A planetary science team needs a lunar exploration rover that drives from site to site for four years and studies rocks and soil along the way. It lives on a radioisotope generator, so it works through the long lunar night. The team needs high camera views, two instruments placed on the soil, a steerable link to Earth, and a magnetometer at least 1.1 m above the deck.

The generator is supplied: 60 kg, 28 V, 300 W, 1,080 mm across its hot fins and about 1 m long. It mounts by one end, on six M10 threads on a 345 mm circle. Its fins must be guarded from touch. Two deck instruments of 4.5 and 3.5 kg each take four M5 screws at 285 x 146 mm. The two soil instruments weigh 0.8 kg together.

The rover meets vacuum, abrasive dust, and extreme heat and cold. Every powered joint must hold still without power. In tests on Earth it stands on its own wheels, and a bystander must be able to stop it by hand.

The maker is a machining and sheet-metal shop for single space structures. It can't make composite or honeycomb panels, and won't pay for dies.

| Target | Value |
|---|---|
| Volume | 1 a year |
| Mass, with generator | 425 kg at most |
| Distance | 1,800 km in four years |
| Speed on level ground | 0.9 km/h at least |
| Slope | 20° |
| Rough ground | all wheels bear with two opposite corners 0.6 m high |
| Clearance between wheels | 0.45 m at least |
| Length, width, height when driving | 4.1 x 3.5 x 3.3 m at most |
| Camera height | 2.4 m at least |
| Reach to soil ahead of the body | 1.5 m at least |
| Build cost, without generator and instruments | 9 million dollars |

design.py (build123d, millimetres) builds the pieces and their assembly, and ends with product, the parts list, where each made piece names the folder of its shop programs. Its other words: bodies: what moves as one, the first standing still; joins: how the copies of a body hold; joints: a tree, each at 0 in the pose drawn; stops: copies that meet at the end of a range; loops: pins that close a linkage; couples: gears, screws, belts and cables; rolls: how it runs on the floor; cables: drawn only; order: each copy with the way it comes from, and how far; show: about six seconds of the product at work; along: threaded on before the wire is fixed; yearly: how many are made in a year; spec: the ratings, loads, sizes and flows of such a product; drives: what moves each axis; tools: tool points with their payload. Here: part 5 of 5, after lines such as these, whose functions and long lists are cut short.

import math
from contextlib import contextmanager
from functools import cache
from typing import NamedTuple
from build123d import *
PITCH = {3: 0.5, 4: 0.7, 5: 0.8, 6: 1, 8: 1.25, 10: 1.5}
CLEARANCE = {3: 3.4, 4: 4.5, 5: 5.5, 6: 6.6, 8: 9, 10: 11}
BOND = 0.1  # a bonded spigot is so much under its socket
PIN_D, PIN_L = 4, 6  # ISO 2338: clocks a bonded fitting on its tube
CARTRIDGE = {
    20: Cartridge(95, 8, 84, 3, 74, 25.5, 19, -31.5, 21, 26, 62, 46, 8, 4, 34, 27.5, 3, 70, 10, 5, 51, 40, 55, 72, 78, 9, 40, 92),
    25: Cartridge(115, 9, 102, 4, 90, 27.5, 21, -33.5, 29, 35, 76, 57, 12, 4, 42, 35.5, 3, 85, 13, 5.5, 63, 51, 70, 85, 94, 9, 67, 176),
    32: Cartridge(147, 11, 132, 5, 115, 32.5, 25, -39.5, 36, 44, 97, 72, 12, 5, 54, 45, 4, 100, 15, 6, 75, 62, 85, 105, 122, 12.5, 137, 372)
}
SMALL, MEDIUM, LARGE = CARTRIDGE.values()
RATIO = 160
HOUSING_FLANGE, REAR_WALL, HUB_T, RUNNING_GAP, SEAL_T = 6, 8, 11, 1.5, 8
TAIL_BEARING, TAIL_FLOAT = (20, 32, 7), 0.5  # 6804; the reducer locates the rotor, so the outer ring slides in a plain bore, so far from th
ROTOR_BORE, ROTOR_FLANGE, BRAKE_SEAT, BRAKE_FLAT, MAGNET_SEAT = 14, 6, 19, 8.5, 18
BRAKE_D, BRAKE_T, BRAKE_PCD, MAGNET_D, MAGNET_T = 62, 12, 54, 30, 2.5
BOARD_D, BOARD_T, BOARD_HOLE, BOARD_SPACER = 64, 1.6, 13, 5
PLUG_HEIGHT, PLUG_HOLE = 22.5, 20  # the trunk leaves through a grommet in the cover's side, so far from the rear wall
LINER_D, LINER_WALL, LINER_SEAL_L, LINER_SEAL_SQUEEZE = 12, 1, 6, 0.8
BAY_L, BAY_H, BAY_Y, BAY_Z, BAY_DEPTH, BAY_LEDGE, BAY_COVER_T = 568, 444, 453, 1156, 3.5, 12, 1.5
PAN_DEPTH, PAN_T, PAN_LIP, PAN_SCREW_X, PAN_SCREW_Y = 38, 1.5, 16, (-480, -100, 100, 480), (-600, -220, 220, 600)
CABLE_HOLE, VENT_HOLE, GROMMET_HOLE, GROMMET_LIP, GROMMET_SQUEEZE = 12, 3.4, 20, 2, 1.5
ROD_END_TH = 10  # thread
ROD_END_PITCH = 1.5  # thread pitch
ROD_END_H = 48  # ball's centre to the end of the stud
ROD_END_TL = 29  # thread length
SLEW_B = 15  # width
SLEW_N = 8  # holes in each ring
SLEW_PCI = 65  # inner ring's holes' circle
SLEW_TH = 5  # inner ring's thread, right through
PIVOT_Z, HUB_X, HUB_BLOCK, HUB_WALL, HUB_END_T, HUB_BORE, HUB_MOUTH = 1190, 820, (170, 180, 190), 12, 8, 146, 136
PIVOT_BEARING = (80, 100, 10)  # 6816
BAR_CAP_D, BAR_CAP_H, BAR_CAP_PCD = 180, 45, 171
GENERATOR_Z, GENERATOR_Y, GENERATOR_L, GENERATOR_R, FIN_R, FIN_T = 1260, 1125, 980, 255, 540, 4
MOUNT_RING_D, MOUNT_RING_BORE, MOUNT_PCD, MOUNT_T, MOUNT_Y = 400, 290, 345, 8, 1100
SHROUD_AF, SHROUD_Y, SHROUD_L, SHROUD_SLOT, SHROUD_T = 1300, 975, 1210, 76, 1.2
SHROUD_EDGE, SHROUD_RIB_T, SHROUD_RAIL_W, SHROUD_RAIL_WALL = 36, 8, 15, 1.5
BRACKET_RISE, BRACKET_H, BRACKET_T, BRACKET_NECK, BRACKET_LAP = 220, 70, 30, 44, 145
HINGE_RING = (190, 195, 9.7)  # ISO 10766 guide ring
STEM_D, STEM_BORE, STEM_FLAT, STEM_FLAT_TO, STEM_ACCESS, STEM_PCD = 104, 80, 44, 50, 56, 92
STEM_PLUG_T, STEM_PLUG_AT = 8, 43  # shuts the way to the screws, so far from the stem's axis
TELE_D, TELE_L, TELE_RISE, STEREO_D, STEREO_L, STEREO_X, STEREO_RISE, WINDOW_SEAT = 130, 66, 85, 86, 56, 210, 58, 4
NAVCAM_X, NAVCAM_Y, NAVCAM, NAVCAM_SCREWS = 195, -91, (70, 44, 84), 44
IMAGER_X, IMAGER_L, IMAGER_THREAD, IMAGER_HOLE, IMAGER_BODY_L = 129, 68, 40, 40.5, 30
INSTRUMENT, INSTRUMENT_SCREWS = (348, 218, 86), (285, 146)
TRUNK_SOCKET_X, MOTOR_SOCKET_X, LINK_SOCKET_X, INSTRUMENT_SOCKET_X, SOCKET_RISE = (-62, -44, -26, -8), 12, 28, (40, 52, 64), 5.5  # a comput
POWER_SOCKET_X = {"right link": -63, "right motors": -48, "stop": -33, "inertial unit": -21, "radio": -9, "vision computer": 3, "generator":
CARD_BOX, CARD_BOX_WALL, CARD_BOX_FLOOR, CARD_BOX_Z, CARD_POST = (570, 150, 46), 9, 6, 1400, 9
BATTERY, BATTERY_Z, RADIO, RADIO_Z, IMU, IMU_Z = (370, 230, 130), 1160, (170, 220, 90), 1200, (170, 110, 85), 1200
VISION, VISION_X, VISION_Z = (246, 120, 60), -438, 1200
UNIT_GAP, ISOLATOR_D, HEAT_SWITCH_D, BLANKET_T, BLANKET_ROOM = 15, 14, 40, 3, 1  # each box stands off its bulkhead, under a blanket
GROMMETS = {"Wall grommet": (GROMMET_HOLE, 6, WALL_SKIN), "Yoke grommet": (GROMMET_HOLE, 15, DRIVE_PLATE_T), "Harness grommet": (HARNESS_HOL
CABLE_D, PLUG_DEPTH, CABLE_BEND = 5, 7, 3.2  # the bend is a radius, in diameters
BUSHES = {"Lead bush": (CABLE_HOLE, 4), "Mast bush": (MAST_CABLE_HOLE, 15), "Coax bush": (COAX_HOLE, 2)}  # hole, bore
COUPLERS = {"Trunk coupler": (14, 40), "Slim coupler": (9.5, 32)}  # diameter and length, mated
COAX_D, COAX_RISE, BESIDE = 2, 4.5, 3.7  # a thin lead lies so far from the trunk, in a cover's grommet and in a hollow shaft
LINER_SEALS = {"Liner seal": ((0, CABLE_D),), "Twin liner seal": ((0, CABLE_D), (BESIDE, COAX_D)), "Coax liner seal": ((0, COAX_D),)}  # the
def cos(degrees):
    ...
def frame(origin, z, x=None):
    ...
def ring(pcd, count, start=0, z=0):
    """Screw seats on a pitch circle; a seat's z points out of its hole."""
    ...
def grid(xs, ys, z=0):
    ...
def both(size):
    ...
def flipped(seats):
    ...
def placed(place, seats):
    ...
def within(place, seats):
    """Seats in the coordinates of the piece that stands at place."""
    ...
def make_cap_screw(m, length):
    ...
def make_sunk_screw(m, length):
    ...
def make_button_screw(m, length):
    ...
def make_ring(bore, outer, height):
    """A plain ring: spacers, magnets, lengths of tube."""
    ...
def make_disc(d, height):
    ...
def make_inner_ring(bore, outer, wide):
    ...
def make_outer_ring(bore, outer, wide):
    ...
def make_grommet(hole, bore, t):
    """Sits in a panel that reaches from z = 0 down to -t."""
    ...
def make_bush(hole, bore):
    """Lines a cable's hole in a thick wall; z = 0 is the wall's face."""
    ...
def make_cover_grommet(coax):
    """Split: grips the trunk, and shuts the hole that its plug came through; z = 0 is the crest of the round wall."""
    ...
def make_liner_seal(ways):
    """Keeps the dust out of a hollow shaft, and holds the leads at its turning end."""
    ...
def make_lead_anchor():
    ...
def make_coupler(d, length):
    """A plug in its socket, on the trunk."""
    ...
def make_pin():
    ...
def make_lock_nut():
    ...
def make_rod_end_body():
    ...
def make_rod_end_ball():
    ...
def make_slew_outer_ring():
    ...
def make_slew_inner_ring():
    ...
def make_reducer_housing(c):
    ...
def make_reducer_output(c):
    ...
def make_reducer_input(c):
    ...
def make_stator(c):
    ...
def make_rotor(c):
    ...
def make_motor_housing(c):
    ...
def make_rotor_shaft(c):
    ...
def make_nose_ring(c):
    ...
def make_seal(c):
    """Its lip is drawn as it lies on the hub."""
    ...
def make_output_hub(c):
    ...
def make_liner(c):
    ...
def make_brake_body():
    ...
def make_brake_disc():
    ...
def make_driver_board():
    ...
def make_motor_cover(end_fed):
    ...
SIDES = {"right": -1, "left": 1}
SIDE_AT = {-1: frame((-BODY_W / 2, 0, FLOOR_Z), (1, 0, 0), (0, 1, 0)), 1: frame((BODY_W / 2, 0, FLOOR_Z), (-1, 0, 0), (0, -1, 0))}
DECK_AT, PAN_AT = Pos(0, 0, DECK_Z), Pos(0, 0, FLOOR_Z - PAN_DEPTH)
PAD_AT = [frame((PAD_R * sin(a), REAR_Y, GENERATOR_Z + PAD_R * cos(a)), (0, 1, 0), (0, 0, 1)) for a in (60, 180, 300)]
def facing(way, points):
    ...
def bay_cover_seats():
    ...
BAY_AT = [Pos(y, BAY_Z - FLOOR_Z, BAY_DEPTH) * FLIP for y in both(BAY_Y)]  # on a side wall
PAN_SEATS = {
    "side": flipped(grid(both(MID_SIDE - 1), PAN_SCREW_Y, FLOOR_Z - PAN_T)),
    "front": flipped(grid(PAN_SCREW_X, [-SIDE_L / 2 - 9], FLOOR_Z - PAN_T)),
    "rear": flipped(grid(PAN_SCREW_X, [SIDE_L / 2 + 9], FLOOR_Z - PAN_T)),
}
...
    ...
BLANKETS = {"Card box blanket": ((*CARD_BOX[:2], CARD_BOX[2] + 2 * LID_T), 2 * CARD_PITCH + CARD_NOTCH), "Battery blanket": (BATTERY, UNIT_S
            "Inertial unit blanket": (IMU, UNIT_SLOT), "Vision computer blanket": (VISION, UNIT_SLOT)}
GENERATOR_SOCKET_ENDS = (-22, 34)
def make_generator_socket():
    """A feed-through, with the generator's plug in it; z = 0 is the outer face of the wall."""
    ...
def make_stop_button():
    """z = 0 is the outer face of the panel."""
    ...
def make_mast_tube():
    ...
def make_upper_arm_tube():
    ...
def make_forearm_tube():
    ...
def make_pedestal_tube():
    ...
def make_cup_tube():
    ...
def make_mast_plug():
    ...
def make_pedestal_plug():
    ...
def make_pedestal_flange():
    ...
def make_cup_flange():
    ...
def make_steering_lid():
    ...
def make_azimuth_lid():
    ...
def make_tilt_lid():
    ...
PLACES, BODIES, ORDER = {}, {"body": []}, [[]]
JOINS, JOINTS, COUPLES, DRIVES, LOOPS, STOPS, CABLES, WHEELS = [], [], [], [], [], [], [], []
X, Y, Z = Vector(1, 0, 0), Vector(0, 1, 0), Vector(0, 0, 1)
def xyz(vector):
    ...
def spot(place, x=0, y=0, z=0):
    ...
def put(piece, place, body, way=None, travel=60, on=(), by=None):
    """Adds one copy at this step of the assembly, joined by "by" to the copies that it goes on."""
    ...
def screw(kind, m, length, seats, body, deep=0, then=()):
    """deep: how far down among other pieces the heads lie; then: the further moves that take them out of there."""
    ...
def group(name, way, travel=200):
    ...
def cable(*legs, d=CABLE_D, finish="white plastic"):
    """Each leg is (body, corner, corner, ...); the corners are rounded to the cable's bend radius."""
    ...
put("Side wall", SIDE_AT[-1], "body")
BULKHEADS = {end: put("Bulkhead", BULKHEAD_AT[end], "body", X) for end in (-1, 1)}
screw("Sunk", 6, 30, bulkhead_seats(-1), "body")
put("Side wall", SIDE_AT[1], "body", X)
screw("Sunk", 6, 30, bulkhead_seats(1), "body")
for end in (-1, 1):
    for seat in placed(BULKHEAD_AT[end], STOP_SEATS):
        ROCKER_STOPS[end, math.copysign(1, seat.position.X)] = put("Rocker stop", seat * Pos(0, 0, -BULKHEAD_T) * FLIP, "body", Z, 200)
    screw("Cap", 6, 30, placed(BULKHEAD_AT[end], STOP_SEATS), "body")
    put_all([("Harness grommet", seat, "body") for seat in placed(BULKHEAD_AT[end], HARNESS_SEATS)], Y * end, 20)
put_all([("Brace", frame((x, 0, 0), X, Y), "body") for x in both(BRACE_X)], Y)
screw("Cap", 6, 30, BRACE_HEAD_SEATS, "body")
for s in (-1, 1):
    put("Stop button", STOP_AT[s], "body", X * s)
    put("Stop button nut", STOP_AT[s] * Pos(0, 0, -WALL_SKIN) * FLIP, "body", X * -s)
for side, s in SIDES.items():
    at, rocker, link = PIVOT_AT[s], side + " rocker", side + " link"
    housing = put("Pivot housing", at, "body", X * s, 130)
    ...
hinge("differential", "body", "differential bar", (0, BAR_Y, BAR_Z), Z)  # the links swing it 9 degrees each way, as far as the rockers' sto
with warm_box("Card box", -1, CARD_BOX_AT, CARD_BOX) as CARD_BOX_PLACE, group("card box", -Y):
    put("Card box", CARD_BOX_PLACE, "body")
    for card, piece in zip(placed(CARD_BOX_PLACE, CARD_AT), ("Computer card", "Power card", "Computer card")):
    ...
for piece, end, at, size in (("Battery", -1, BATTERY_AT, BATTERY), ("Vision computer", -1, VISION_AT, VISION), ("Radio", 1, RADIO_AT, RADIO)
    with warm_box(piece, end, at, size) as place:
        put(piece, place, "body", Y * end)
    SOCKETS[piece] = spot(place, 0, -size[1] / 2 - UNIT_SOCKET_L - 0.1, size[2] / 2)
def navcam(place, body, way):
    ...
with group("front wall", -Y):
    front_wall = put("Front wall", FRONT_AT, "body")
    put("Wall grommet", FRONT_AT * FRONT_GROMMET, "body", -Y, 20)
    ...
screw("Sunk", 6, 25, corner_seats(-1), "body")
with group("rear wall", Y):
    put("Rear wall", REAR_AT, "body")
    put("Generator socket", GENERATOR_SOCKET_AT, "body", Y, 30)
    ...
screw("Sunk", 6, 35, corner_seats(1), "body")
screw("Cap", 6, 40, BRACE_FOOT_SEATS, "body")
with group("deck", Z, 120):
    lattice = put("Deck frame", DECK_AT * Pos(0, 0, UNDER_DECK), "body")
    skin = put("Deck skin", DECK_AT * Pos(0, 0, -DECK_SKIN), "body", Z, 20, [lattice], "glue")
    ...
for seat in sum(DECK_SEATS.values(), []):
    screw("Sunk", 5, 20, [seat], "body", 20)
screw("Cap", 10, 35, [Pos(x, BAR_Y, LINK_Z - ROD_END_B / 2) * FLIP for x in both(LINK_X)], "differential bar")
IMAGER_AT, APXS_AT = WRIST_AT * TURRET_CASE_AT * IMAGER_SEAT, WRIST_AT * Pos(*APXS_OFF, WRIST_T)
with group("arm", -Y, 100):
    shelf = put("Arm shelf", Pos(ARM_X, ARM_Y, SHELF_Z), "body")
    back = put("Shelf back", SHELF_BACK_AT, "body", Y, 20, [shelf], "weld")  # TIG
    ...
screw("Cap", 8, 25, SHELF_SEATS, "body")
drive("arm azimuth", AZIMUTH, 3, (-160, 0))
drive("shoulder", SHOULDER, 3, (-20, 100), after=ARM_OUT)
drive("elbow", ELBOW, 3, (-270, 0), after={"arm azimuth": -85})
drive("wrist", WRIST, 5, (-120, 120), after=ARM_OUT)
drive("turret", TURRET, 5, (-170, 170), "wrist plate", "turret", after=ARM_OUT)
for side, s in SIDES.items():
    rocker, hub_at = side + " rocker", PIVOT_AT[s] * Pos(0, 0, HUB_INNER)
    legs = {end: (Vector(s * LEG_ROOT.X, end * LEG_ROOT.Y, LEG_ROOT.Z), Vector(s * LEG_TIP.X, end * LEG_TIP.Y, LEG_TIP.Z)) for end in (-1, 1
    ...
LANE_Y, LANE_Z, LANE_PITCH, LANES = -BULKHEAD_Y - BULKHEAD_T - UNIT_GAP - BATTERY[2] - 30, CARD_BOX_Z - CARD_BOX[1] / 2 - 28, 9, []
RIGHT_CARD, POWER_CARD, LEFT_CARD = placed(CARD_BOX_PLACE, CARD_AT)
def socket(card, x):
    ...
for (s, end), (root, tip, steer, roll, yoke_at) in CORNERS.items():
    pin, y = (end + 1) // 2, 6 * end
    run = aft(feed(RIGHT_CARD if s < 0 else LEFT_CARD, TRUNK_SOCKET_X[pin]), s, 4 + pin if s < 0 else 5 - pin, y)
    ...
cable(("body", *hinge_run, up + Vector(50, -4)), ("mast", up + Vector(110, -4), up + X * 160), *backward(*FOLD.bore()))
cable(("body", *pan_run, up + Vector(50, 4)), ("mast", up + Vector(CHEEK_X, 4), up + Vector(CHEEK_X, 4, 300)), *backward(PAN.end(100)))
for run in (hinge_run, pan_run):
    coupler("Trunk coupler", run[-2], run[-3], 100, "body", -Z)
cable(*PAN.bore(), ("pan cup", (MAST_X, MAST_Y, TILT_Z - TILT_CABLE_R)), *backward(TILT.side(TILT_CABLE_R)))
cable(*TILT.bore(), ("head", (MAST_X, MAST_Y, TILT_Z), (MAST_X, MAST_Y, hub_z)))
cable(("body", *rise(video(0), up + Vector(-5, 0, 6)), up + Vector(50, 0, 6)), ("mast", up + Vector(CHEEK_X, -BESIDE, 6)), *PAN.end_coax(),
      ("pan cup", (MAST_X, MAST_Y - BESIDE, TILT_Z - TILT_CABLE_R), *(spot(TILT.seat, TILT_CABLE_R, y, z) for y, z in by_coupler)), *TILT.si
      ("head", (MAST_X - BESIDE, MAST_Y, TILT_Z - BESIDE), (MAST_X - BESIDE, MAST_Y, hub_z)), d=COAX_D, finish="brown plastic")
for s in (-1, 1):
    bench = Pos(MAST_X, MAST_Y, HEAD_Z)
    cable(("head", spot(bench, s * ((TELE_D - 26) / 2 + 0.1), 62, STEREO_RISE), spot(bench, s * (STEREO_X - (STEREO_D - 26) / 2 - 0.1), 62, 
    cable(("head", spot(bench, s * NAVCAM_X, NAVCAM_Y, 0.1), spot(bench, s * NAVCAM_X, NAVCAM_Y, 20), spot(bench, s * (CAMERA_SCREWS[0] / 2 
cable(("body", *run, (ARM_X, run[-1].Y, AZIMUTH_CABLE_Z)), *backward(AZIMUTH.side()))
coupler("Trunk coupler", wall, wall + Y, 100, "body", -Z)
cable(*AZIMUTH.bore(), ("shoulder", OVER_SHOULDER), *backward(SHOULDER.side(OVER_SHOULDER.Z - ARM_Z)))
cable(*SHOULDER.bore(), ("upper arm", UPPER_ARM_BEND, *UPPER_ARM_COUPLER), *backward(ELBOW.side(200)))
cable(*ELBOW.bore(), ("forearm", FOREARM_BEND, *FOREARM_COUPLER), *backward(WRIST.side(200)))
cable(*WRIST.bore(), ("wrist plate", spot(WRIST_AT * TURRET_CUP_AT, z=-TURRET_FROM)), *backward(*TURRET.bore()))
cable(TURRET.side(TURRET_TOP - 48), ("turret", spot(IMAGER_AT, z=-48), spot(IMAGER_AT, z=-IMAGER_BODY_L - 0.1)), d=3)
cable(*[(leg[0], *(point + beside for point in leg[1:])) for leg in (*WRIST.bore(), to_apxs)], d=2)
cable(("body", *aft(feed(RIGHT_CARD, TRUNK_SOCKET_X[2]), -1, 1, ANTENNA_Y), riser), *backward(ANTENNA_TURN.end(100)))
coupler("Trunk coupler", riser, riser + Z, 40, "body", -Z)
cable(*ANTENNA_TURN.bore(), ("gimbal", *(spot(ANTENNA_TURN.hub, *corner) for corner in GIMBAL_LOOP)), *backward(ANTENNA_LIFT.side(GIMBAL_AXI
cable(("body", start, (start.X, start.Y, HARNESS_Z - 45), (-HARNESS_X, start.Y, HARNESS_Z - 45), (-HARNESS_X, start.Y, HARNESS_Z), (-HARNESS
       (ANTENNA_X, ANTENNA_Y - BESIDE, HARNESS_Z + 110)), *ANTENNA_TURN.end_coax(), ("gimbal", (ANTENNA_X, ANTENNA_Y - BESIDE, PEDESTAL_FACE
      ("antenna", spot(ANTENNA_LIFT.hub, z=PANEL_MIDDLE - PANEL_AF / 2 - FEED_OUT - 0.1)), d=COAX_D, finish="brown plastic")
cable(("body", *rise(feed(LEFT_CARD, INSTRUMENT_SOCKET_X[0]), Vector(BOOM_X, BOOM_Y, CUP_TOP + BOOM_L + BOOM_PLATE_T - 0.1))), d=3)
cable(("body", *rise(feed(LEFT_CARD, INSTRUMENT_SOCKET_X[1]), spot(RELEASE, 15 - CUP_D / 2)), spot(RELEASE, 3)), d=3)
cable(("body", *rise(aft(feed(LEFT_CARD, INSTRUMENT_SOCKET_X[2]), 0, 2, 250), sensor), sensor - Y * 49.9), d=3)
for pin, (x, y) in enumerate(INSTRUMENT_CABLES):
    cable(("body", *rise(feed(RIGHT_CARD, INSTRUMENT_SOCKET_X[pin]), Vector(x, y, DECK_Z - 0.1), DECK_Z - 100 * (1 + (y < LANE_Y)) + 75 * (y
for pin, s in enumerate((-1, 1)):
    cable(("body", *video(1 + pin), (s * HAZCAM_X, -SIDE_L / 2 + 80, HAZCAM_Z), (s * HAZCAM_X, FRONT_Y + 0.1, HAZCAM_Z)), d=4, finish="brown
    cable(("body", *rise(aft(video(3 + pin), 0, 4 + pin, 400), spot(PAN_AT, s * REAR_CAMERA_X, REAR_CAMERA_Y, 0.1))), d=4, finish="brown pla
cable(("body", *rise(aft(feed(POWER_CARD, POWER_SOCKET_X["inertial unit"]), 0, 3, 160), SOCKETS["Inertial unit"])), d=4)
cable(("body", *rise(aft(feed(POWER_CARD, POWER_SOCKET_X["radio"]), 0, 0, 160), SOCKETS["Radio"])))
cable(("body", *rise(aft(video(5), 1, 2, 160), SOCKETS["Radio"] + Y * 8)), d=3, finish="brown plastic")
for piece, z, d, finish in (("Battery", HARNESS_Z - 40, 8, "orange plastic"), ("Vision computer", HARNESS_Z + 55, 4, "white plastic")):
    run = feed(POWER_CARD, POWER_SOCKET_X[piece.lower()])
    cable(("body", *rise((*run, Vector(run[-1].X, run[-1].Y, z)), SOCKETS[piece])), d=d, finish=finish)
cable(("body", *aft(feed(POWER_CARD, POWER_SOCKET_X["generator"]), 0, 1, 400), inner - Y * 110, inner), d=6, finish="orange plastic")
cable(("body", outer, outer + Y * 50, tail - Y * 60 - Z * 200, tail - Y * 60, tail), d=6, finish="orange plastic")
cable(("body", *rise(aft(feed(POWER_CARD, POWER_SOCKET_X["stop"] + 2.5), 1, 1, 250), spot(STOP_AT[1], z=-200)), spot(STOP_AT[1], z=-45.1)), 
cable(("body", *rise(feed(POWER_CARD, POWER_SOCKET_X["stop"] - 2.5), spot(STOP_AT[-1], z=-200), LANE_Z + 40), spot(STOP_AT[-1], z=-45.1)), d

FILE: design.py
for (side, s), card in zip(SIDES.items(), (RIGHT_CARD, LEFT_CARD)):
    for name, x, z, d, finish in (("motors", MOTOR_SOCKET_X, LANE_Z - 9 + 4 * s, 7, "orange plastic"), ("link", LINK_SOCKET_X, LANE_Z - 9 - 4 * s, 4, "white plastic")):
        a, b = socket(POWER_CARD, POWER_SOCKET_X[f"{side} {name}"]), socket(card, x)
        cable(("body", a, (a.X, a.Y, z), (b.X, b.Y, z), b), d=d, finish=finish)

# ---------------------------------------------------------------- belly pan
with group("belly pan", -Z, 100):
    put("Belly pan", PAN_AT, "body")
    for x in both(REAR_CAMERA_X):
        navcam(PAN_AT * Pos(x, REAR_CAMERA_Y) * Rot(0, 0, 180), "body", -Z)
        screw("Cap", 4, 10, placed(PAN_AT, grid([x + dx for dx in both(NAVCAM_SCREWS / 2)], [REAR_CAMERA_Y], PAN_T)), "body")
for turn, way in ((0, Y), (180, -Y)):
    put("Belly end", PAN_AT * Pos(0, 0, -PAN_T) * Rot(0, 0, turn), "body", [way * 25, -Z * 100])
screw("Button", 4, 10, sum(PAN_SEATS.values(), []), "body")

# ---------------------------------------------------------------- generator, shroud and bay covers
# The generator goes on last, on its struts, through the fairing's open end; its pads' screws are reached through the rear bays, and its plug from behind.
with group("generator", Y, 300):
    hoop = put("Mount ring", GENERATOR_AT * Pos(0, 0, -MOUNT_T), "body")
    struts = []
    for foot, head in STRUT_ENDS:
        way = (head.position - foot.position).normalized()
        struts.append(put("Generator strut", frame(foot.position, way, way * cos(STRUT_MITRE) - Y), "body", -Y, 30, [hoop], "weld"))
    for k, pad in enumerate(PAD_AT):
        put("Mount pad", pad, "body", -Y, 30, struts[2 * k:2 * k + 2], "weld")
    put("Generator", GENERATOR_AT, "body", Y)
    for seat in placed(GENERATOR_AT * Pos(0, 0, -MOUNT_T), FLANGE_SEATS):
        screw("Cap", 10, 25, [seat], "body", 10, [seat.position - spot(GENERATOR_AT, z=-MOUNT_T)])
for seat in PAD_SEATS:
    x, _, z = seat.position
    to_bay = Vector(0, -200, min(0, BAY_Z + 100 - z))
    screw("Cap", 8, 35, [seat], "body", then=[to_bay, X * (math.copysign(HUB_X - 50, round(x) or 1) - x), Z * 700])
for s in (-1, 1):
    at = SHROUD_AT[s]
    with group(f"shroud {'right' if s < 0 else 'left'}", Y, 1250):
        skin = put("Shroud skin", at, "body")  # its frame is bonded with epoxy film that bears 175 C
        for v in both(RIB_INSIDE + SHROUD_EDGE / 2):
            put("Shroud rail", at * Pos(SHROUD_SLOT / 2 + SHROUD_RAIL_W / 2, v, SHROUD_RIB_T), "body", X * -s, 30, [skin], "glue")
        put("Shroud doubler", at * DOUBLER_AT, "body", X * -s, 700, [skin], "glue")
        for z, way in ((0, -Y), (SHROUD_L - SHROUD_RIB_T, Y)):
            put("Shroud rib", at * Pos(0, 0, z), "body", way, 20, [skin], "glue")
    screw("Cap", 5, 20, placed(at, SHROUD_SEATS), "body", BRACKET_T, [Z * 700])
for end, y in ((-1, SHROUD_Y + SHROUD_RIB_T / 2), (1, SHROUD_Y + SHROUD_L - SHROUD_RIB_T / 2)):
    for s in (-1, 1):
        at = frame((0, y, GENERATOR_Z + s * RIB_INSIDE), Z * -s, X * s * end)
        put("Shroud tie", at, "body", Y * end, 30)
        screw("Cap", 4, 16, placed(at, TIE_SEATS), "body")
for s in (-1, 1):
    for bay in placed(SIDE_AT[s], BAY_AT):
        put("Bay cover", bay, "body", X * s, 20)
        screw("Button", 3, 8, placed(bay, bay_cover_seats()), "body")

# ================================================================ the list of pieces
SCREW_KINDS = {"Cap": "ISO4762", "Sunk": "ISO10642", "Button": "ISO7380"}
AL, SHEET, STRONG, TI = "aluminium 6061-T6", "aluminium 5052-H32", "aluminium 7075-T6", "titanium grade 2"
KHAKI, LAVENDER, WHITE, ORANGE, CYAN = "#cfcf9a paint", "#b7bddc paint", "#e6e6e6 paint", "#c8601a paint", "#aee8e6 paint"
TAUPE, TAN, SAND, GREY, DARK, BARE = "#8c827c paint", "#e6d9cf paint", "#dcbca0 paint", "#c4c6cc paint", "#58585a paint", "aluminium"


def made(material, finish, *names, **more):
    return {name: {"folder": name.lower().replace(" ", "_"), "material": material, "finish": finish, **more} for name in names}


def threads(seats, m, depth):
    return [{"male": False, "d": m, "pitch": PITCH[m], "from": xyz(seat.position), "to": xyz(spot(seat, z=-depth))} for seat in seats]


def bought(what, material, finish, grams, tapped=()):
    return {"bought": what, "material": material, "finish": finish, "grams": grams, **({"threads": tapped} if tapped else {})}


def cartridge_pieces(size, reducer_grams, motor_grams, motor_torque):
    c = CARTRIDGE[size]
    reducer = f"strain wave reducer, hollow unit {size}, {RATIO} to 1, {c.rated} N m, bore {c.bore}"
    motor = f"frameless torque motor {c.stator_d} x {c.stack}, bore {c.rotor_bore}, {motor_torque} N m, low-speed winding 28 V, 8 A peak"
    return {
        f"Reducer {size} housing": bought(reducer, "alloy steel", "grey steel", reducer_grams[0]),
        f"Reducer {size} output": bought(reducer, "bearing steel", "bright steel", reducer_grams[1], threads(ring(c.out_pcd, c.out_threads, z=c.out_z), c.out_m, 1.5 * c.out_m + 0.5)),
        f"Reducer {size} input": bought(reducer, "alloy steel", "bright steel", reducer_grams[2], threads(flipped(ring(c.in_pcd, 6, z=c.in_z)), c.in_m, 4.8)),
        f"Motor {size} stator": bought(motor, "laminated steel and copper", "copper", motor_grams[0]),
        f"Motor {size} rotor": bought(motor, "steel ring with samarium-cobalt magnets", "nickel", motor_grams[1]),
        f"Lip seal {size}": bought(f"rotary shaft seal {c.hub_d} x {c.seal_d} x {SEAL_T}, PTFE lip", "PTFE in a steel case", "black rubber", round(c.seal_d / 3)),
        **made(AL, DARK, f"Motor housing {size}", f"Nose ring {size}"),
        **made(TI, "titanium", f"Rotor shaft {size}"),  # shrinks with the steel rings that it carries
        **made(STRONG, BARE, f"Output hub {size}"),
        **made(AL, BARE, f"Cable liner {size}"),  # shrinks with the housing, so that its encoder ring keeps its gap
    }


def rings(name, what, grams):
    return {f"{name} {which} ring": bought(what, "bearing steel", "bright steel", g) for which, g in zip(("inner", "outer"), grams)}


BRAKE, NAV = "hollow-shaft spring-applied brake 2.5 N m, 28 V, 62 x 12", "navigation camera, 28 V 2 W, wide angle, 3 Gbit/s video on its supply coax"
HAND_LENS, X_RAY, ANGLE = "hand lens imager with lamps, 28 V 6 W", "alpha particle X-ray spectrometer head, 28 V 3 W", "magnetic angle sensor, 28 V, CAN, 14 bit"
STOP, ROD = "latching mushroom stop switch for a 22 mm panel hole, 2 NC, 28 V 6 A", "rod end M10, male, right-hand, bore 10, 14 kN"
BAR_RING = "bolted crossed roller bearing 55 x 120 x 15, static 29.5 kN"
FEED_THROUGH, HEATED = "sealed feed-through socket for a 22 mm panel hole, with its plug, 28 V 20 A", "with thermostat heater and cut-out"
PIECES = {
    **cartridge_pieces(20, (938, 276, 120), (192, 72), 0.75),
    **cartridge_pieces(25, (1428, 420, 200), (332, 115), 1.4),
    **cartridge_pieces(32, (3060, 900, 400), (505, 177), 2.4),
    "Tail bearing inner ring": {"bought": "BEARING 6804"},
    "Tail bearing outer ring": {"bought": "BEARING 6804"},
    "Brake body": bought(BRAKE, "mild steel S235", "zinc steel", 165),
    "Brake disc": bought(BRAKE, "steel hub with linings", "black plastic", 25),
    "Encoder magnet": bought("two-track nonius encoder magnet ring 18 x 30 x 2.5, 32 and 31 pole pairs", "ferrite", "black plastic", 5),
    "Output encoder magnet": bought("two-track nonius encoder magnet ring 12 x 30 x 2.5, 32 and 31 pole pairs", "ferrite", "black plastic", 7),
    "Board spacer": bought("insulating spacer sleeve M3 x 5", "PEEK", "tan plastic", 0.2),
    "Card spacer": bought("spacer sleeve M3 x 9", "aluminium", BARE, 0.5),
    **made("FR4", "green", "Driver board", "Power card", "Computer card"),
    **made(AL, DARK, "Motor cover", "Upright cover", "Hinge cap", "Azimuth can", "Azimuth lid", "Shoulder bracket"),
    **made(AL, KHAKI, "Side wall", "Front wall", "Rear wall", "Deck frame", "Deck skin"),
    **made(SHEET, KHAKI, "Bay cover", "Tail shell"),
    **made(SHEET, GREY, "Belly pan", "Belly end"),
    **made(AL, BARE, "Bulkhead", "Brace", "Rocker stop", "Link rod", "Differential post", "Card box", "Card lid", "Shroud doubler", "Shroud tie"),
    **made(STRONG, BARE, "Crank", "Differential bar"),
    **made(TI, "titanium", "Pivot housing", "Spindle", "Pivot spacer", "Mount ring", "Mount pad", "Generator strut"),
    **rings("Pivot bearing", "deep groove ball bearing 6816, 80 x 100 x 10, sealed, C3", (65, 90)),
    "Hinge guide ring": bought("split guide ring 190 x 195 x 9.7, ISO 10766, bronze-filled PTFE", "PTFE", "brown plastic", 45),
    "Bar bearing inner ring": bought(BAR_RING, "bearing steel", "ground steel", 369, threads(ring(SLEW_PCI, SLEW_N, z=SLEW_B), SLEW_TH, SLEW_B)),
    "Bar bearing outer ring": bought(BAR_RING, "bearing steel", "ground steel", 631),
    "Rod end body": bought(ROD, "zinc steel", "zinc steel", 37.1, [{"male": True, "d": ROD_END_TH, "pitch": ROD_END_PITCH, "from": [0, 0, -ROD_END_H], "to": [0, 0, ROD_END_TL - ROD_END_H]}]),
    "Rod end ball": bought(ROD, "bearing steel", "chrome", 16.9),
    **{name: bought("split push-in silicone grommet for a {} mm hole, bore {}, {} mm panel".format(*size), "silicone", "black rubber", round(size[0] / 10)) for name, size in GROMMETS.items()},
    **{name: bought("split silicone cable bush for a {} mm hole, bore {}".format(*size), "silicone", "black rubber", round(size[0] / 10)) for name, size in BUSHES.items()},
    "Cover grommet": bought(f"silicone sealing grommet for a {PLUG_HOLE} mm hole, one way of {CABLE_D}", "silicone", "black rubber", 2),
    "Coax grommet": bought(f"silicone sealing grommet for a {PLUG_HOLE} mm hole, two ways of {CABLE_D} and {COAX_D}", "silicone", "black rubber", 2),
    **{name: bought("split silicone sealing plug for a 10 mm bore, ways of " + " and ".join(str(d) for _, d in ways), "silicone", "black rubber", 0.5) for name, ways in LINER_SEALS.items()},

    "Stem plug": bought(f"silicone blanking plug for a {STEM_ACCESS} mm hole", "silicone", "#aee8e6 plastic", 23),
    "Lead anchor": bought("strain relief boot for potting soldered leads, 16 x 6.5", "PEEK", "tan plastic", 2),
    "Trunk coupler": bought("keyed push-pull cable coupler, 4 contacts of 10 A and 4 of 3 A", "aluminium", "nickel", 14),
    "Slim coupler": bought("keyed push-pull cable coupler, 4 contacts of 5 A and 4 of 2 A", "aluminium", "nickel", 6),
    "Pin": {"bought": f"ISO2338 {PIN_D}x{PIN_L}"},
    "Lock nut": {"bought": "ISO4035 M10"},
    "Angle sensor": bought(ANGLE, "aluminium", "black plastic", 45),
    "Angle sensor magnet": bought(ANGLE, "ferrite", "nickel", 5),
    **made(AL, LAVENDER, "Differential cap", "Rocker hub", "Hub end", "Pivot cap", "Leg collar", "Leg tube", "Leg foot", "Steering cap", "Steering can", "Steering lid", "Drive can", "Wheel hub", "Tyre", "Shroud bracket"),
    **made(SHEET, LAVENDER, "Yoke side", "Yoke back", "Yoke belly", "Drive plate", "Outer cone", "Inner cone", "Grouser", "Hub cap"),
    "Generator": bought("radioisotope thermoelectric generator with shunt regulator, 28 V 300 W", "aluminium", WHITE, 60000, threads(FLANGE_SEATS, 10, 20)),
    **made(SHEET, WHITE, "Shroud skin", "Head hood"),
    **made(AL, ORANGE, "Shroud rib", "Shroud rail"),
    **made(AL, TAUPE, "Drive cheek", "Bearing cheek", "Mast drum", "Mast collar", "Arm shelf", "Shelf back", "Gusset", "Antenna beam", "Pedestal flange", "Cup flange"),
    **made(SHEET, TAUPE, "Mast apron"),
    **made(AL, WHITE, "Mast tube", "Mast plug", "Pan cup", "Head bench", "Upper arm tube", "Forearm tube"),
    **made(AL, WHITE, "Telephoto shade", "Colour shade", inside="#26282a paint"),
    **made(AL, CYAN, "Tilt can", "Tilt lid", "Head stem", "Arm sleeve", "Drive barrel", "Elbow barrel", "Shoulder barrel", "Mitre ring", "Mitre cap", "Mitre plate"),
    "Telephoto camera": bought("telephoto camera with point spectrometer and a video hub for four more cameras, 28 V 8 W", "aluminium", "black plastic", 1900, threads(flipped(grid(both(CAMERA_SCREWS[0] / 2), both(40))), 4, 12)),
    "Colour camera": bought("colour stereo camera, 28 V 4 W", "aluminium", "black plastic", 600, threads(flipped(grid(both(CAMERA_SCREWS[1] / 2), (0, 40))), 4, 12)),
    "Telephoto window": bought("coated optical window 118 x 4", "glass", "#2c2e30 plastic", 96),
    "Colour window": bought("coated optical window 74 x 4", "glass", "#14a0a4 plastic", 38),
    "Navigation camera": bought(NAV, "aluminium", "#8f93ad paint", 380, threads(grid(both(NAVCAM_SCREWS / 2), [0]), 4, 10)
                                + threads(facing(Y, [(0, NAVCAM[1] / 2, z - NAVCAM[2] / 2 - 6) for z in both(NAVCAM_SCREWS / 2)]), 4, 10)),
    "Navigation lens": bought(NAV, "glass", "#12dede plastic", 20),
    **made(AL, SAND, "Wrist plate"),
    **made(AL, "#d95fd6 paint", "Turret cup", "Turret case", "Turret lid"),
    "Hand lens imager": bought(HAND_LENS, "aluminium", "#e0a868 paint", 380, [{"male": True, "d": IMAGER_THREAD, "pitch": 1, "from": [0, 0, -0.5], "to": [0, 0, -IMAGER_BODY_L]}]),
    "Imager nut": bought(HAND_LENS, "aluminium", BARE, 10, [{"male": False, "d": IMAGER_THREAD, "pitch": 1, "from": [0, 0, 0], "to": [0, 0, 6]}]),
    "Imager lens": bought(HAND_LENS, "glass", "#2a9c9c plastic", 40),
    "X-ray spectrometer": bought(X_RAY, "aluminium", "#dcc060 paint", 260, threads(APXS_SEATS, 4, 10)),
    "X-ray spectrometer nose": bought(X_RAY, "aluminium", "#d8d0c8 paint", 110),
    **made(AL, TAN, "Pedestal tube", "Pedestal plug", "Gimbal bracket", "Panel rim", "Feed rim", "Panel back", "Cup tube", "Cup lid"),
    **made(SHEET, TAN, "Gimbal hood"),
    "Panel face": bought("S-band patch array antenna, 16 patches with feed network, ground plane and radome, 20 dBi, SMA socket", "PTFE laminate and foam", "#5c3a22 paint", 1100),
    "Panel core": bought("vented aluminium honeycomb core 51 mm with potted M5 inserts", "aluminium", BARE, 880, threads(flipped(on_top(within(PANEL_AT, BEAM_SEATS), 0)), 5, 12)),
    **made(AL, "#26221e paint", "Longeron", "Lattice", "Boom plate"),
    "Magnetometer": bought("fluxgate magnetometer, 28 V 1 W", "PEEK", "#d9a860 paint", 250, threads(flipped(grid(both(20), [0])), 4, 10)),
    "Boom release": bought("pin puller with its firing circuit, 28 V, CAN", "aluminium", DARK, 120),
    **{name: bought(what, "aluminium", finish, grams, threads(flipped(grid(both(INSTRUMENT_SCREWS[0] / 2), both(INSTRUMENT_SCREWS[1] / 2))), 5, 14)) for name, what, finish, grams in (
        ("Gamma-ray spectrometer", "gamma-ray and neutron spectrometer, 28 V 5 W", "#dc9c6c paint", 4500), ("Ion analyser", "electrostatic ion analyser, 28 V 4 W", "#5f5fd0 paint", 3500))},
    "Retroreflector": bought("laser retroreflector array 50 mm", "aluminium", "#eef4f4 paint", 25),
    "Battery": bought(f"lithium-ion battery 28 V 36 Ah with protection, 60 A fuse and thermistor, {HEATED}", "aluminium", GREY, 10500),
    "Radio": bought(f"S-band transponder with amplifier, 28 V 40 W, {HEATED}", "aluminium", GREY, 4200),
    "Inertial unit": bought(f"inertial measurement unit, 28 V 12 W, {HEATED}", "aluminium", GREY, 1500),
    "Vision computer": bought(f"stereo vision computer, 2 GB, six coax video ports and CAN, 28 V 25 W, {HEATED}", "aluminium", GREY, 1600),
    "Isolator": bought(f"insulating spacer sleeve M5 x {UNIT_GAP}", "PEEK", "tan plastic", 3),
    "Heat switch": bought("paraffin thermal link, conducts 1.6 W/K above 20 C and 0.02 W/K below", "aluminium", BARE, 55),
    **{name: bought("multi-layer insulation blanket, 20 layers, {} x {} x {}".format(*size), "aluminised polyimide", "#d8b040 paint", round(size[0] * (size[1] + 3 * size[2]) / 1500)) for name, (size, _) in BLANKETS.items()},
    "Generator socket": bought(FEED_THROUGH, "aluminium", "nickel", 70, [{"male": True, "d": 22, "pitch": 1, "from": [0, 0, -0.5], "to": [0, 0, GENERATOR_SOCKET_ENDS[0]]}]),
    "Generator socket nut": bought(FEED_THROUGH, "aluminium", "nickel", 5, [{"male": False, "d": 22, "pitch": 1, "from": [0, 0, 0], "to": [0, 0, 6]}]),
    "Stop button": bought(STOP, "PA6", "#c0281e plastic", 60, [{"male": True, "d": 22, "pitch": 1, "from": [0, 0, -0.5], "to": [0, 0, -45]}]),
    "Stop button nut": bought(STOP, "PA6", "black plastic", 3, [{"male": False, "d": 22, "pitch": 1, "from": [0, 0, 0], "to": [0, 0, 6]}]),
    **made(SHEET, LAVENDER, *YOKE_RIBS),
    **{name: {"bought": f"{SCREW_KINDS[name.split()[0]]} {name.split()[-1]}", "material": "stainless steel 304", "finish": "stainless steel"} for name in PLACES if " screw M" in name},
}

STEERING = [f"{end} {side} steering" for side in SIDES for end in ("front", "rear")]
CRAB = {name: 35 for name in STEERING}

# Launch locks and lander fittings are left out
# In the night each box and each driver board is kept warm by its own heater, and before a move each motor's windings warm its gear.
product = {
    "name": "Lunar rover",
    "yearly": 1,
    "pieces": PIECES,
    "bodies": BODIES,
    "joins": JOINS,
    "joints": JOINTS,
    "stops": STOPS,
    "loops": LOOPS,
    "couples": COUPLES,
    "drives": DRIVES,  # rated for the Moon's gravity; on Earth the outstretched arm and the lowered mast ask more than the rating, and less than the peak
    "tools": [{"on": "Hand lens imager-1", "at": xyz(spot(IMAGER_AT, z=IMAGER_L)), "payload_kg": 0.5}],
    "rolls": {"along": [0, -1, 0], "wheels": WHEELS},
    "cables": CABLES,
    "order": ORDER[0],
    "show": [
        {"move": {"roll": 900, "mast pan": 40, "antenna azimuth": -60, "antenna elevation": -25}, "seconds": 2},
        {"move": {**CRAB, "mast pan": -60, "arm azimuth": -85}, "seconds": 1.5},
        {"move": {"elbow": -200, "turret": -90, "mast pan": 0, "mast tilt": -35}, "seconds": 1.5},
        {"move": {"shoulder": 15, "wrist": -38, "turret": 0, "mast hinge": 30, **dict.fromkeys(STEERING, 0)}, "seconds": 1.5},
    ],
    "spec": {"grams": 425000, "volts": 28, "watts": 300},
}

if __name__ == "__main__":
    assembly = Compound(children=[
        *[place * make_reducer_housing(SMALL) for place in PLACES["Reducer 20 housing"]],  # Reducer 20 housing
        *[place * make_reducer_output(SMALL) for place in PLACES["Reducer 20 output"]],  # Reducer 20 output
        *[place * make_reducer_input(SMALL) for place in PLACES["Reducer 20 input"]],  # Reducer 20 input
        *[place * make_stator(SMALL) for place in PLACES["Motor 20 stator"]],  # Motor 20 stator
        *[place * make_rotor(SMALL) for place in PLACES["Motor 20 rotor"]],  # Motor 20 rotor
        *[place * make_seal(SMALL) for place in PLACES["Lip seal 20"]],  # Lip seal 20
        *[place * make_motor_housing(SMALL) for place in PLACES["Motor housing 20"]],  # Motor housing 20
        *[place * make_nose_ring(SMALL) for place in PLACES["Nose ring 20"]],  # Nose ring 20
        *[place * make_rotor_shaft(SMALL) for place in PLACES["Rotor shaft 20"]],  # Rotor shaft 20
        *[place * make_output_hub(SMALL) for place in PLACES["Output hub 20"]],  # Output hub 20
        *[place * make_liner(SMALL) for place in PLACES["Cable liner 20"]],  # Cable liner 20
        *[place * make_reducer_housing(MEDIUM) for place in PLACES["Reducer 25 housing"]],  # Reducer 25 housing
        *[place * make_reducer_output(MEDIUM) for place in PLACES["Reducer 25 output"]],  # Reducer 25 output
        *[place * make_reducer_input(MEDIUM) for place in PLACES["Reducer 25 input"]],  # Reducer 25 input
        *[place * make_stator(MEDIUM) for place in PLACES["Motor 25 stator"]],  # Motor 25 stator
        *[place * make_rotor(MEDIUM) for place in PLACES["Motor 25 rotor"]],  # Motor 25 rotor
        *[place * make_seal(MEDIUM) for place in PLACES["Lip seal 25"]],  # Lip seal 25
        *[place * make_motor_housing(MEDIUM) for place in PLACES["Motor housing 25"]],  # Motor housing 25
        *[place * make_nose_ring(MEDIUM) for place in PLACES["Nose ring 25"]],  # Nose ring 25
        *[place * make_rotor_shaft(MEDIUM) for place in PLACES["Rotor shaft 25"]],  # Rotor shaft 25
        *[place * make_output_hub(MEDIUM) for place in PLACES["Output hub 25"]],  # Output hub 25
        *[place * make_liner(MEDIUM) for place in PLACES["Cable liner 25"]],  # Cable liner 25
        *[place * make_reducer_housing(LARGE) for place in PLACES["Reducer 32 housing"]],  # Reducer 32 housing
        *[place * make_reducer_output(LARGE) for place in PLACES["Reducer 32 output"]],  # Reducer 32 output
        *[place * make_reducer_input(LARGE) for place in PLACES["Reducer 32 input"]],  # Reducer 32 input
        *[place * make_stator(LARGE) for place in PLACES["Motor 32 stator"]],  # Motor 32 stator
        *[place * make_rotor(LARGE) for place in PLACES["Motor 32 rotor"]],  # Motor 32 rotor
        *[place * make_seal(LARGE) for place in PLACES["Lip seal 32"]],  # Lip seal 32
        *[place * make_motor_housing(LARGE) for place in PLACES["Motor housing 32"]],  # Motor housing 32
        *[place * make_nose_ring(LARGE) for place in PLACES["Nose ring 32"]],  # Nose ring 32
        *[place * make_rotor_shaft(LARGE) for place in PLACES["Rotor shaft 32"]],  # Rotor shaft 32
        *[place * make_output_hub(LARGE) for place in PLACES["Output hub 32"]],  # Output hub 32
        *[place * make_liner(LARGE) for place in PLACES["Cable liner 32"]],  # Cable liner 32
        *[place * make_inner_ring(*TAIL_BEARING) for place in PLACES["Tail bearing inner ring"]],  # Tail bearing inner ring
        *[place * make_outer_ring(*TAIL_BEARING) for place in PLACES["Tail bearing outer ring"]],  # Tail bearing outer ring
        *[place * make_brake_body() for place in PLACES["Brake body"]],  # Brake body
        *[place * make_brake_disc() for place in PLACES["Brake disc"]],  # Brake disc
        *[place * make_ring(MAGNET_SEAT, MAGNET_D, MAGNET_T) for place in PLACES["Encoder magnet"]],  # Encoder magnet
        *[place * make_ring(LINER_D + BOND, MAGNET_D, MAGNET_T) for place in PLACES["Output encoder magnet"]],  # Output encoder magnet
        *[place * make_ring(3.2, 6, BOARD_SPACER) for place in PLACES["Board spacer"]],  # Board spacer
        *[place * make_ring(3.2, 6, CARD_POST) for place in PLACES["Card spacer"]],  # Card spacer
        *[place * make_driver_board() for place in PLACES["Driver board"]],  # Driver board
        *[place * make_power_card() for place in PLACES["Power card"]],  # Power card
        *[place * make_computer_card() for place in PLACES["Computer card"]],  # Computer card
        *[place * make_motor_cover(False) for place in PLACES["Motor cover"]],  # Motor cover
        *[place * make_motor_cover(True) for place in PLACES["Upright cover"]],  # Upright cover
        *[place * make_hinge_cap() for place in PLACES["Hinge cap"]],  # Hinge cap
        *[place * make_azimuth_can() for place in PLACES["Azimuth can"]],  # Azimuth can
        *[place * make_azimuth_lid() for place in PLACES["Azimuth lid"]],  # Azimuth lid
        *[place * make_shoulder_bracket() for place in PLACES["Shoulder bracket"]],  # Shoulder bracket
        *[place * make_side_wall() for place in PLACES["Side wall"]],  # Side wall
        *[place * make_front_wall() for place in PLACES["Front wall"]],  # Front wall
        *[place * make_rear_wall() for place in PLACES["Rear wall"]],  # Rear wall
        *[place * make_deck_frame() for place in PLACES["Deck frame"]],  # Deck frame
        *[place * make_deck_skin() for place in PLACES["Deck skin"]],  # Deck skin
        *[place * make_bay_cover() for place in PLACES["Bay cover"]],  # Bay cover
        *[place * make_tail_shell() for place in PLACES["Tail shell"]],  # Tail shell
        *[place * make_belly_pan() for place in PLACES["Belly pan"]],  # Belly pan
        *[place * make_belly_end() for place in PLACES["Belly end"]],  # Belly end
        *[place * make_bulkhead() for place in PLACES["Bulkhead"]],  # Bulkhead
        *[place * make_brace() for place in PLACES["Brace"]],  # Brace
        *[place * make_rocker_stop() for place in PLACES["Rocker stop"]],  # Rocker stop
        *[place * make_link_rod() for place in PLACES["Link rod"]],  # Link rod
        *[place * make_differential_post() for place in PLACES["Differential post"]],  # Differential post
        *[place * make_card_box() for place in PLACES["Card box"]],  # Card box
        *[place * make_card_lid() for place in PLACES["Card lid"]],  # Card lid
        *[place * make_shroud_doubler() for place in PLACES["Shroud doubler"]],  # Shroud doubler
        *[place * make_shroud_tie() for place in PLACES["Shroud tie"]],  # Shroud tie
        *[place * make_crank() for place in PLACES["Crank"]],  # Crank
        *[place * make_differential_bar() for place in PLACES["Differential bar"]],  # Differential bar
        *[place * make_spindle() for place in PLACES["Spindle"]],  # Spindle
        *[place * make_pivot_spacer() for place in PLACES["Pivot spacer"]],  # Pivot spacer
        *[place * make_mount_ring() for place in PLACES["Mount ring"]],  # Mount ring
        *[place * make_mount_pad() for place in PLACES["Mount pad"]],  # Mount pad
        *[place * make_strut() for place in PLACES["Generator strut"]],  # Generator strut
        *[place * make_inner_ring(*PIVOT_BEARING) for place in PLACES["Pivot bearing inner ring"]],  # Pivot bearing inner ring
        *[place * make_outer_ring(*PIVOT_BEARING) for place in PLACES["Pivot bearing outer ring"]],  # Pivot bearing outer ring
        *[place * make_ring(*HINGE_RING) for place in PLACES["Hinge guide ring"]],  # Hinge guide ring
        *[place * make_slew_inner_ring() for place in PLACES["Bar bearing inner ring"]],  # Bar bearing inner ring
        *[place * make_slew_outer_ring() for place in PLACES["Bar bearing outer ring"]],  # Bar bearing outer ring
        *[place * make_rod_end_body() for place in PLACES["Rod end body"]],  # Rod end body
        *[place * make_rod_end_ball() for place in PLACES["Rod end ball"]],  # Rod end ball
        *[place * make_grommet(*GROMMETS["Wall grommet"]) for place in PLACES["Wall grommet"]],  # Wall grommet
        *[place * make_grommet(*GROMMETS["Yoke grommet"]) for place in PLACES["Yoke grommet"]],  # Yoke grommet
        *[place * make_grommet(*GROMMETS["Harness grommet"]) for place in PLACES["Harness grommet"]],  # Harness grommet
        *[place * make_bush(*BUSHES["Lead bush"]) for place in PLACES["Lead bush"]],  # Lead bush
        *[place * make_bush(*BUSHES["Mast bush"]) for place in PLACES["Mast bush"]],  # Mast bush
        *[place * make_bush(*BUSHES["Coax bush"]) for place in PLACES["Coax bush"]],  # Coax bush
        *[place * make_cover_grommet(False) for place in PLACES["Cover grommet"]],  # Cover grommet
        *[place * make_cover_grommet(True) for place in PLACES["Coax grommet"]],  # Coax grommet
        *[place * make_liner_seal(LINER_SEALS["Liner seal"]) for place in PLACES["Liner seal"]],  # Liner seal
        *[place * make_liner_seal(LINER_SEALS["Twin liner seal"]) for place in PLACES["Twin liner seal"]],  # Twin liner seal
        *[place * make_liner_seal(LINER_SEALS["Coax liner seal"]) for place in PLACES["Coax liner seal"]],  # Coax liner seal
        *[place * make_disc(STEM_ACCESS + GROMMET_SQUEEZE, STEM_PLUG_T) for place in PLACES["Stem plug"]],  # Stem plug
        *[place * make_lead_anchor() for place in PLACES["Lead anchor"]],  # Lead anchor
        *[place * make_coupler(*COUPLERS["Trunk coupler"]) for place in PLACES["Trunk coupler"]],  # Trunk coupler
        *[place * make_coupler(*COUPLERS["Slim coupler"]) for place in PLACES["Slim coupler"]],  # Slim coupler
        *[place * make_pin() for place in PLACES["Pin"]],  # Pin
        *[place * make_lock_nut() for place in PLACES["Lock nut"]],  # Lock nut
        *[place * make_disc(40, BAR_CAP_H - 27) for place in PLACES["Angle sensor"]],  # Angle sensor
        *[place * make_disc(20, 3) for place in PLACES["Angle sensor magnet"]],  # Angle sensor magnet
        *[place * make_pivot_housing() for place in PLACES["Pivot housing"]],  # Pivot housing
        *[place * make_differential_cap() for place in PLACES["Differential cap"]],  # Differential cap
        *[place * make_rocker_hub() for place in PLACES["Rocker hub"]],  # Rocker hub
        *[place * make_hub_end() for place in PLACES["Hub end"]],  # Hub end
        *[place * make_pivot_cap() for place in PLACES["Pivot cap"]],  # Pivot cap
        *[place * make_leg_collar() for place in PLACES["Leg collar"]],  # Leg collar
        *[place * make_leg_tube() for place in PLACES["Leg tube"]],  # Leg tube
        *[place * make_leg_foot() for place in PLACES["Leg foot"]],  # Leg foot
        *[place * make_steering_cap() for place in PLACES["Steering cap"]],  # Steering cap
        *[place * make_steering_can() for place in PLACES["Steering can"]],  # Steering can
        *[place * make_steering_lid() for place in PLACES["Steering lid"]],  # Steering lid
        *[place * make_drive_can() for place in PLACES["Drive can"]],  # Drive can
        *[place * make_wheel_hub() for place in PLACES["Wheel hub"]],  # Wheel hub
        *[place * make_shroud_bracket() for place in PLACES["Shroud bracket"]],  # Shroud bracket
        *[place * make_yoke_side() for place in PLACES["Yoke side"]],  # Yoke side
        *[place * make_yoke_back() for place in PLACES["Yoke back"]],  # Yoke back
        *[place * make_yoke_belly() for place in PLACES["Yoke belly"]],  # Yoke belly
        *[place * make_yoke_rib("Knee rib") for place in PLACES["Knee rib"]],  # Knee rib
        *[place * make_yoke_rib("Bend rib") for place in PLACES["Bend rib"]],  # Bend rib
        *[place * make_drive_plate() for place in PLACES["Drive plate"]],  # Drive plate
        *[place * make_tyre() for place in PLACES["Tyre"]],  # Tyre
        *[place * make_outer_cone() for place in PLACES["Outer cone"]],  # Outer cone
        *[place * make_inner_cone() for place in PLACES["Inner cone"]],  # Inner cone
        *[place * make_grouser() for place in PLACES["Grouser"]],  # Grouser
        *[place * make_hub_cap() for place in PLACES["Hub cap"]],  # Hub cap
        *[place * make_generator() for place in PLACES["Generator"]],  # Generator
        *[place * make_shroud_skin() for place in PLACES["Shroud skin"]],  # Shroud skin
        *[place * make_head_hood() for place in PLACES["Head hood"]],  # Head hood
        *[place * make_shroud_rib() for place in PLACES["Shroud rib"]],  # Shroud rib
        *[place * make_shroud_rail() for place in PLACES["Shroud rail"]],  # Shroud rail
        *[place * make_drive_cheek() for place in PLACES["Drive cheek"]],  # Drive cheek
        *[place * make_bearing_cheek() for place in PLACES["Bearing cheek"]],  # Bearing cheek
        *[place * make_mast_drum() for place in PLACES["Mast drum"]],  # Mast drum
        *[place * make_mast_collar() for place in PLACES["Mast collar"]],  # Mast collar
        *[place * make_shelf() for place in PLACES["Arm shelf"]],  # Arm shelf
        *[place * make_shelf_back() for place in PLACES["Shelf back"]],  # Shelf back
        *[place * make_gusset() for place in PLACES["Gusset"]],  # Gusset
        *[place * make_antenna_beam() for place in PLACES["Antenna beam"]],  # Antenna beam
        *[place * make_pedestal_flange() for place in PLACES["Pedestal flange"]],  # Pedestal flange
        *[place * make_cup_flange() for place in PLACES["Cup flange"]],  # Cup flange
        *[place * make_mast_apron() for place in PLACES["Mast apron"]],  # Mast apron
        *[place * make_mast_tube() for place in PLACES["Mast tube"]],  # Mast tube
        *[place * make_mast_plug() for place in PLACES["Mast plug"]],  # Mast plug
        *[place * make_pan_cup() for place in PLACES["Pan cup"]],  # Pan cup
        *[place * make_head_bench() for place in PLACES["Head bench"]],  # Head bench
        *[place * make_upper_arm_tube() for place in PLACES["Upper arm tube"]],  # Upper arm tube
        *[place * make_forearm_tube() for place in PLACES["Forearm tube"]],  # Forearm tube
        *[place * make_lens_shade(TELE_D, TELE_L) for place in PLACES["Telephoto shade"]],  # Telephoto shade
        *[place * make_lens_shade(STEREO_D, STEREO_L) for place in PLACES["Colour shade"]],  # Colour shade
        *[place * make_tilt_can() for place in PLACES["Tilt can"]],  # Tilt can
        *[place * make_tilt_lid() for place in PLACES["Tilt lid"]],  # Tilt lid
        *[place * make_head_stem() for place in PLACES["Head stem"]],  # Head stem
        *[place * make_sleeve() for place in PLACES["Arm sleeve"]],  # Arm sleeve
        *[place * make_drive_barrel() for place in PLACES["Drive barrel"]],  # Drive barrel
        *[place * make_elbow_barrel() for place in PLACES["Elbow barrel"]],  # Elbow barrel
        *[place * make_shoulder_barrel() for place in PLACES["Shoulder barrel"]],  # Shoulder barrel
        *[place * make_mitre_ring() for place in PLACES["Mitre ring"]],  # Mitre ring
        *[place * make_mitre_cap() for place in PLACES["Mitre cap"]],  # Mitre cap
        *[place * make_mitre_plate() for place in PLACES["Mitre plate"]],  # Mitre plate
        *[place * make_head_camera(TELE_RISE, TELE_D, CAMERA_SCREWS[0], both(40)) for place in PLACES["Telephoto camera"]],  # Telephoto camera
        *[place * make_head_camera(STEREO_RISE, STEREO_D, CAMERA_SCREWS[1], (0, 40)) for place in PLACES["Colour camera"]],  # Colour camera

        *[place * make_disc(TELE_D - 12.2, 4) for place in PLACES["Telephoto window"]],  # Telephoto window
        *[place * make_disc(STEREO_D - 12.2, 4) for place in PLACES["Colour window"]],  # Colour window
        *[place * make_navcam() for place in PLACES["Navigation camera"]],  # Navigation camera
        *[place * make_lens(34) for place in PLACES["Navigation lens"]],  # Navigation lens
        *[place * make_wrist_plate() for place in PLACES["Wrist plate"]],  # Wrist plate
        *[place * make_turret_cup() for place in PLACES["Turret cup"]],  # Turret cup
        *[place * make_turret_case() for place in PLACES["Turret case"]],  # Turret case
        *[place * make_turret_lid() for place in PLACES["Turret lid"]],  # Turret lid
        *[place * make_imager() for place in PLACES["Hand lens imager"]],  # Hand lens imager
        *[place * make_ring(IMAGER_THREAD, IMAGER_THREAD + 8, 6) for place in PLACES["Imager nut"]],  # Imager nut
        *[place * make_lens(56) for place in PLACES["Imager lens"]],  # Imager lens
        *[place * make_apxs() for place in PLACES["X-ray spectrometer"]],  # X-ray spectrometer
        *[place * make_apxs_nose() for place in PLACES["X-ray spectrometer nose"]],  # X-ray spectrometer nose
        *[place * make_pedestal_tube() for place in PLACES["Pedestal tube"]],  # Pedestal tube
        *[place * make_pedestal_plug() for place in PLACES["Pedestal plug"]],  # Pedestal plug
        *[place * make_gimbal_bracket() for place in PLACES["Gimbal bracket"]],  # Gimbal bracket
        *[place * make_panel_rim(False) for place in PLACES["Panel rim"]],  # Panel rim
        *[place * make_panel_rim(True) for place in PLACES["Feed rim"]],  # Feed rim
        *[place * make_panel_back() for place in PLACES["Panel back"]],  # Panel back
        *[place * make_cup_tube() for place in PLACES["Cup tube"]],  # Cup tube
        *[place * make_cup_lid() for place in PLACES["Cup lid"]],  # Cup lid
        *[place * make_gimbal_hood() for place in PLACES["Gimbal hood"]],  # Gimbal hood
        *[place * make_panel_face() for place in PLACES["Panel face"]],  # Panel face
        *[place * make_panel_core() for place in PLACES["Panel core"]],  # Panel core
        *[place * make_longeron() for place in PLACES["Longeron"]],  # Longeron
        *[place * make_lattice() for place in PLACES["Lattice"]],  # Lattice
        *[place * make_boom_plate() for place in PLACES["Boom plate"]],  # Boom plate
        *[place * make_magnetometer() for place in PLACES["Magnetometer"]],  # Magnetometer
        *[place * make_boom_release() for place in PLACES["Boom release"]],  # Boom release
        *[place * make_spectrometer() for place in PLACES["Gamma-ray spectrometer"]],  # Gamma-ray spectrometer
        *[place * make_ion_analyser() for place in PLACES["Ion analyser"]],  # Ion analyser
        *[place * make_reflector() for place in PLACES["Retroreflector"]],  # Retroreflector
        *[place * make_unit(BATTERY) for place in PLACES["Battery"]],  # Battery
        *[place * make_unit(RADIO) for place in PLACES["Radio"]],  # Radio
        *[place * make_unit(IMU) for place in PLACES["Inertial unit"]],  # Inertial unit
        *[place * make_unit(VISION) for place in PLACES["Vision computer"]],  # Vision computer
        *[place * make_ring(CLEARANCE[5], ISOLATOR_D, UNIT_GAP) for place in PLACES["Isolator"]],  # Isolator
        *[place * make_disc(HEAT_SWITCH_D, UNIT_GAP) for place in PLACES["Heat switch"]],  # Heat switch
        *[place * make_blanket(*BLANKETS["Card box blanket"]) for place in PLACES["Card box blanket"]],  # Card box blanket
        *[place * make_blanket(*BLANKETS["Battery blanket"]) for place in PLACES["Battery blanket"]],  # Battery blanket
        *[place * make_blanket(*BLANKETS["Radio blanket"]) for place in PLACES["Radio blanket"]],  # Radio blanket
        *[place * make_blanket(*BLANKETS["Inertial unit blanket"]) for place in PLACES["Inertial unit blanket"]],  # Inertial unit blanket
        *[place * make_blanket(*BLANKETS["Vision computer blanket"]) for place in PLACES["Vision computer blanket"]],  # Vision computer blanket
        *[place * make_generator_socket() for place in PLACES["Generator socket"]],  # Generator socket
        *[place * make_ring(22, 30, 6) for place in PLACES["Generator socket nut"]],  # Generator socket nut
        *[place * make_stop_button() for place in PLACES["Stop button"]],  # Stop button
        *[place * make_ring(22, 30, 6) for place in PLACES["Stop button nut"]],  # Stop button nut
        *[place * make_button_screw(3, 6) for place in PLACES["Button screw M3x6"]],  # Button screw M3x6
        *[place * make_button_screw(3, 8) for place in PLACES["Button screw M3x8"]],  # Button screw M3x8
        *[place * make_button_screw(3, 10) for place in PLACES["Button screw M3x10"]],  # Button screw M3x10
        *[place * make_button_screw(4, 10) for place in PLACES["Button screw M4x10"]],  # Button screw M4x10
        *[place * make_button_screw(4, 12) for place in PLACES["Button screw M4x12"]],  # Button screw M4x12
        *[place * make_cap_screw(3, 10) for place in PLACES["Cap screw M3x10"]],  # Cap screw M3x10
        *[place * make_cap_screw(3, 16) for place in PLACES["Cap screw M3x16"]],  # Cap screw M3x16
        *[place * make_cap_screw(3, 20) for place in PLACES["Cap screw M3x20"]],  # Cap screw M3x20
        *[place * make_cap_screw(3, 25) for place in PLACES["Cap screw M3x25"]],  # Cap screw M3x25
        *[place * make_cap_screw(3, 30) for place in PLACES["Cap screw M3x30"]],  # Cap screw M3x30
        *[place * make_cap_screw(4, 10) for place in PLACES["Cap screw M4x10"]],  # Cap screw M4x10
        *[place * make_cap_screw(4, 12) for place in PLACES["Cap screw M4x12"]],  # Cap screw M4x12
        *[place * make_cap_screw(4, 16) for place in PLACES["Cap screw M4x16"]],  # Cap screw M4x16
        *[place * make_cap_screw(4, 20) for place in PLACES["Cap screw M4x20"]],  # Cap screw M4x20
        *[place * make_cap_screw(4, 25) for place in PLACES["Cap screw M4x25"]],  # Cap screw M4x25
        *[place * make_cap_screw(4, 30) for place in PLACES["Cap screw M4x30"]],  # Cap screw M4x30
        *[place * make_cap_screw(5, 12) for place in PLACES["Cap screw M5x12"]],  # Cap screw M5x12
        *[place * make_cap_screw(5, 16) for place in PLACES["Cap screw M5x16"]],  # Cap screw M5x16
        *[place * make_cap_screw(5, 18) for place in PLACES["Cap screw M5x18"]],  # Cap screw M5x18
        *[place * make_cap_screw(5, 20) for place in PLACES["Cap screw M5x20"]],  # Cap screw M5x20
        *[place * make_cap_screw(5, 30) for place in PLACES["Cap screw M5x30"]],  # Cap screw M5x30
        *[place * make_cap_screw(5, 35) for place in PLACES["Cap screw M5x35"]],  # Cap screw M5x35
        *[place * make_cap_screw(5, 50) for place in PLACES["Cap screw M5x50"]],  # Cap screw M5x50
        *[place * make_cap_screw(5, 70) for place in PLACES["Cap screw M5x70"]],  # Cap screw M5x70
        *[place * make_cap_screw(6, 20) for place in PLACES["Cap screw M6x20"]],  # Cap screw M6x20
        *[place * make_cap_screw(6, 30) for place in PLACES["Cap screw M6x30"]],  # Cap screw M6x30
        *[place * make_cap_screw(6, 40) for place in PLACES["Cap screw M6x40"]],  # Cap screw M6x40
        *[place * make_cap_screw(8, 25) for place in PLACES["Cap screw M8x25"]],  # Cap screw M8x25
        *[place * make_cap_screw(8, 30) for place in PLACES["Cap screw M8x30"]],  # Cap screw M8x30
        *[place * make_cap_screw(8, 35) for place in PLACES["Cap screw M8x35"]],  # Cap screw M8x35
        *[place * make_cap_screw(8, 40) for place in PLACES["Cap screw M8x40"]],  # Cap screw M8x40
        *[place * make_cap_screw(10, 25) for place in PLACES["Cap screw M10x25"]],  # Cap screw M10x25
        *[place * make_cap_screw(10, 30) for place in PLACES["Cap screw M10x30"]],  # Cap screw M10x30
        *[place * make_cap_screw(10, 35) for place in PLACES["Cap screw M10x35"]],  # Cap screw M10x35
        *[place * make_sunk_screw(3, 12) for place in PLACES["Sunk screw M3x12"]],  # Sunk screw M3x12
        *[place * make_sunk_screw(4, 12) for place in PLACES["Sunk screw M4x12"]],  # Sunk screw M4x12
        *[place * make_sunk_screw(4, 16) for place in PLACES["Sunk screw M4x16"]],  # Sunk screw M4x16
        *[place * make_sunk_screw(5, 20) for place in PLACES["Sunk screw M5x20"]],  # Sunk screw M5x20
        *[place * make_sunk_screw(6, 25) for place in PLACES["Sunk screw M6x25"]],  # Sunk screw M6x25
        *[place * make_sunk_screw(6, 30) for place in PLACES["Sunk screw M6x30"]],  # Sunk screw M6x30
        *[place * make_sunk_screw(6, 35) for place in PLACES["Sunk screw M6x35"]],  # Sunk screw M6x35
    ])
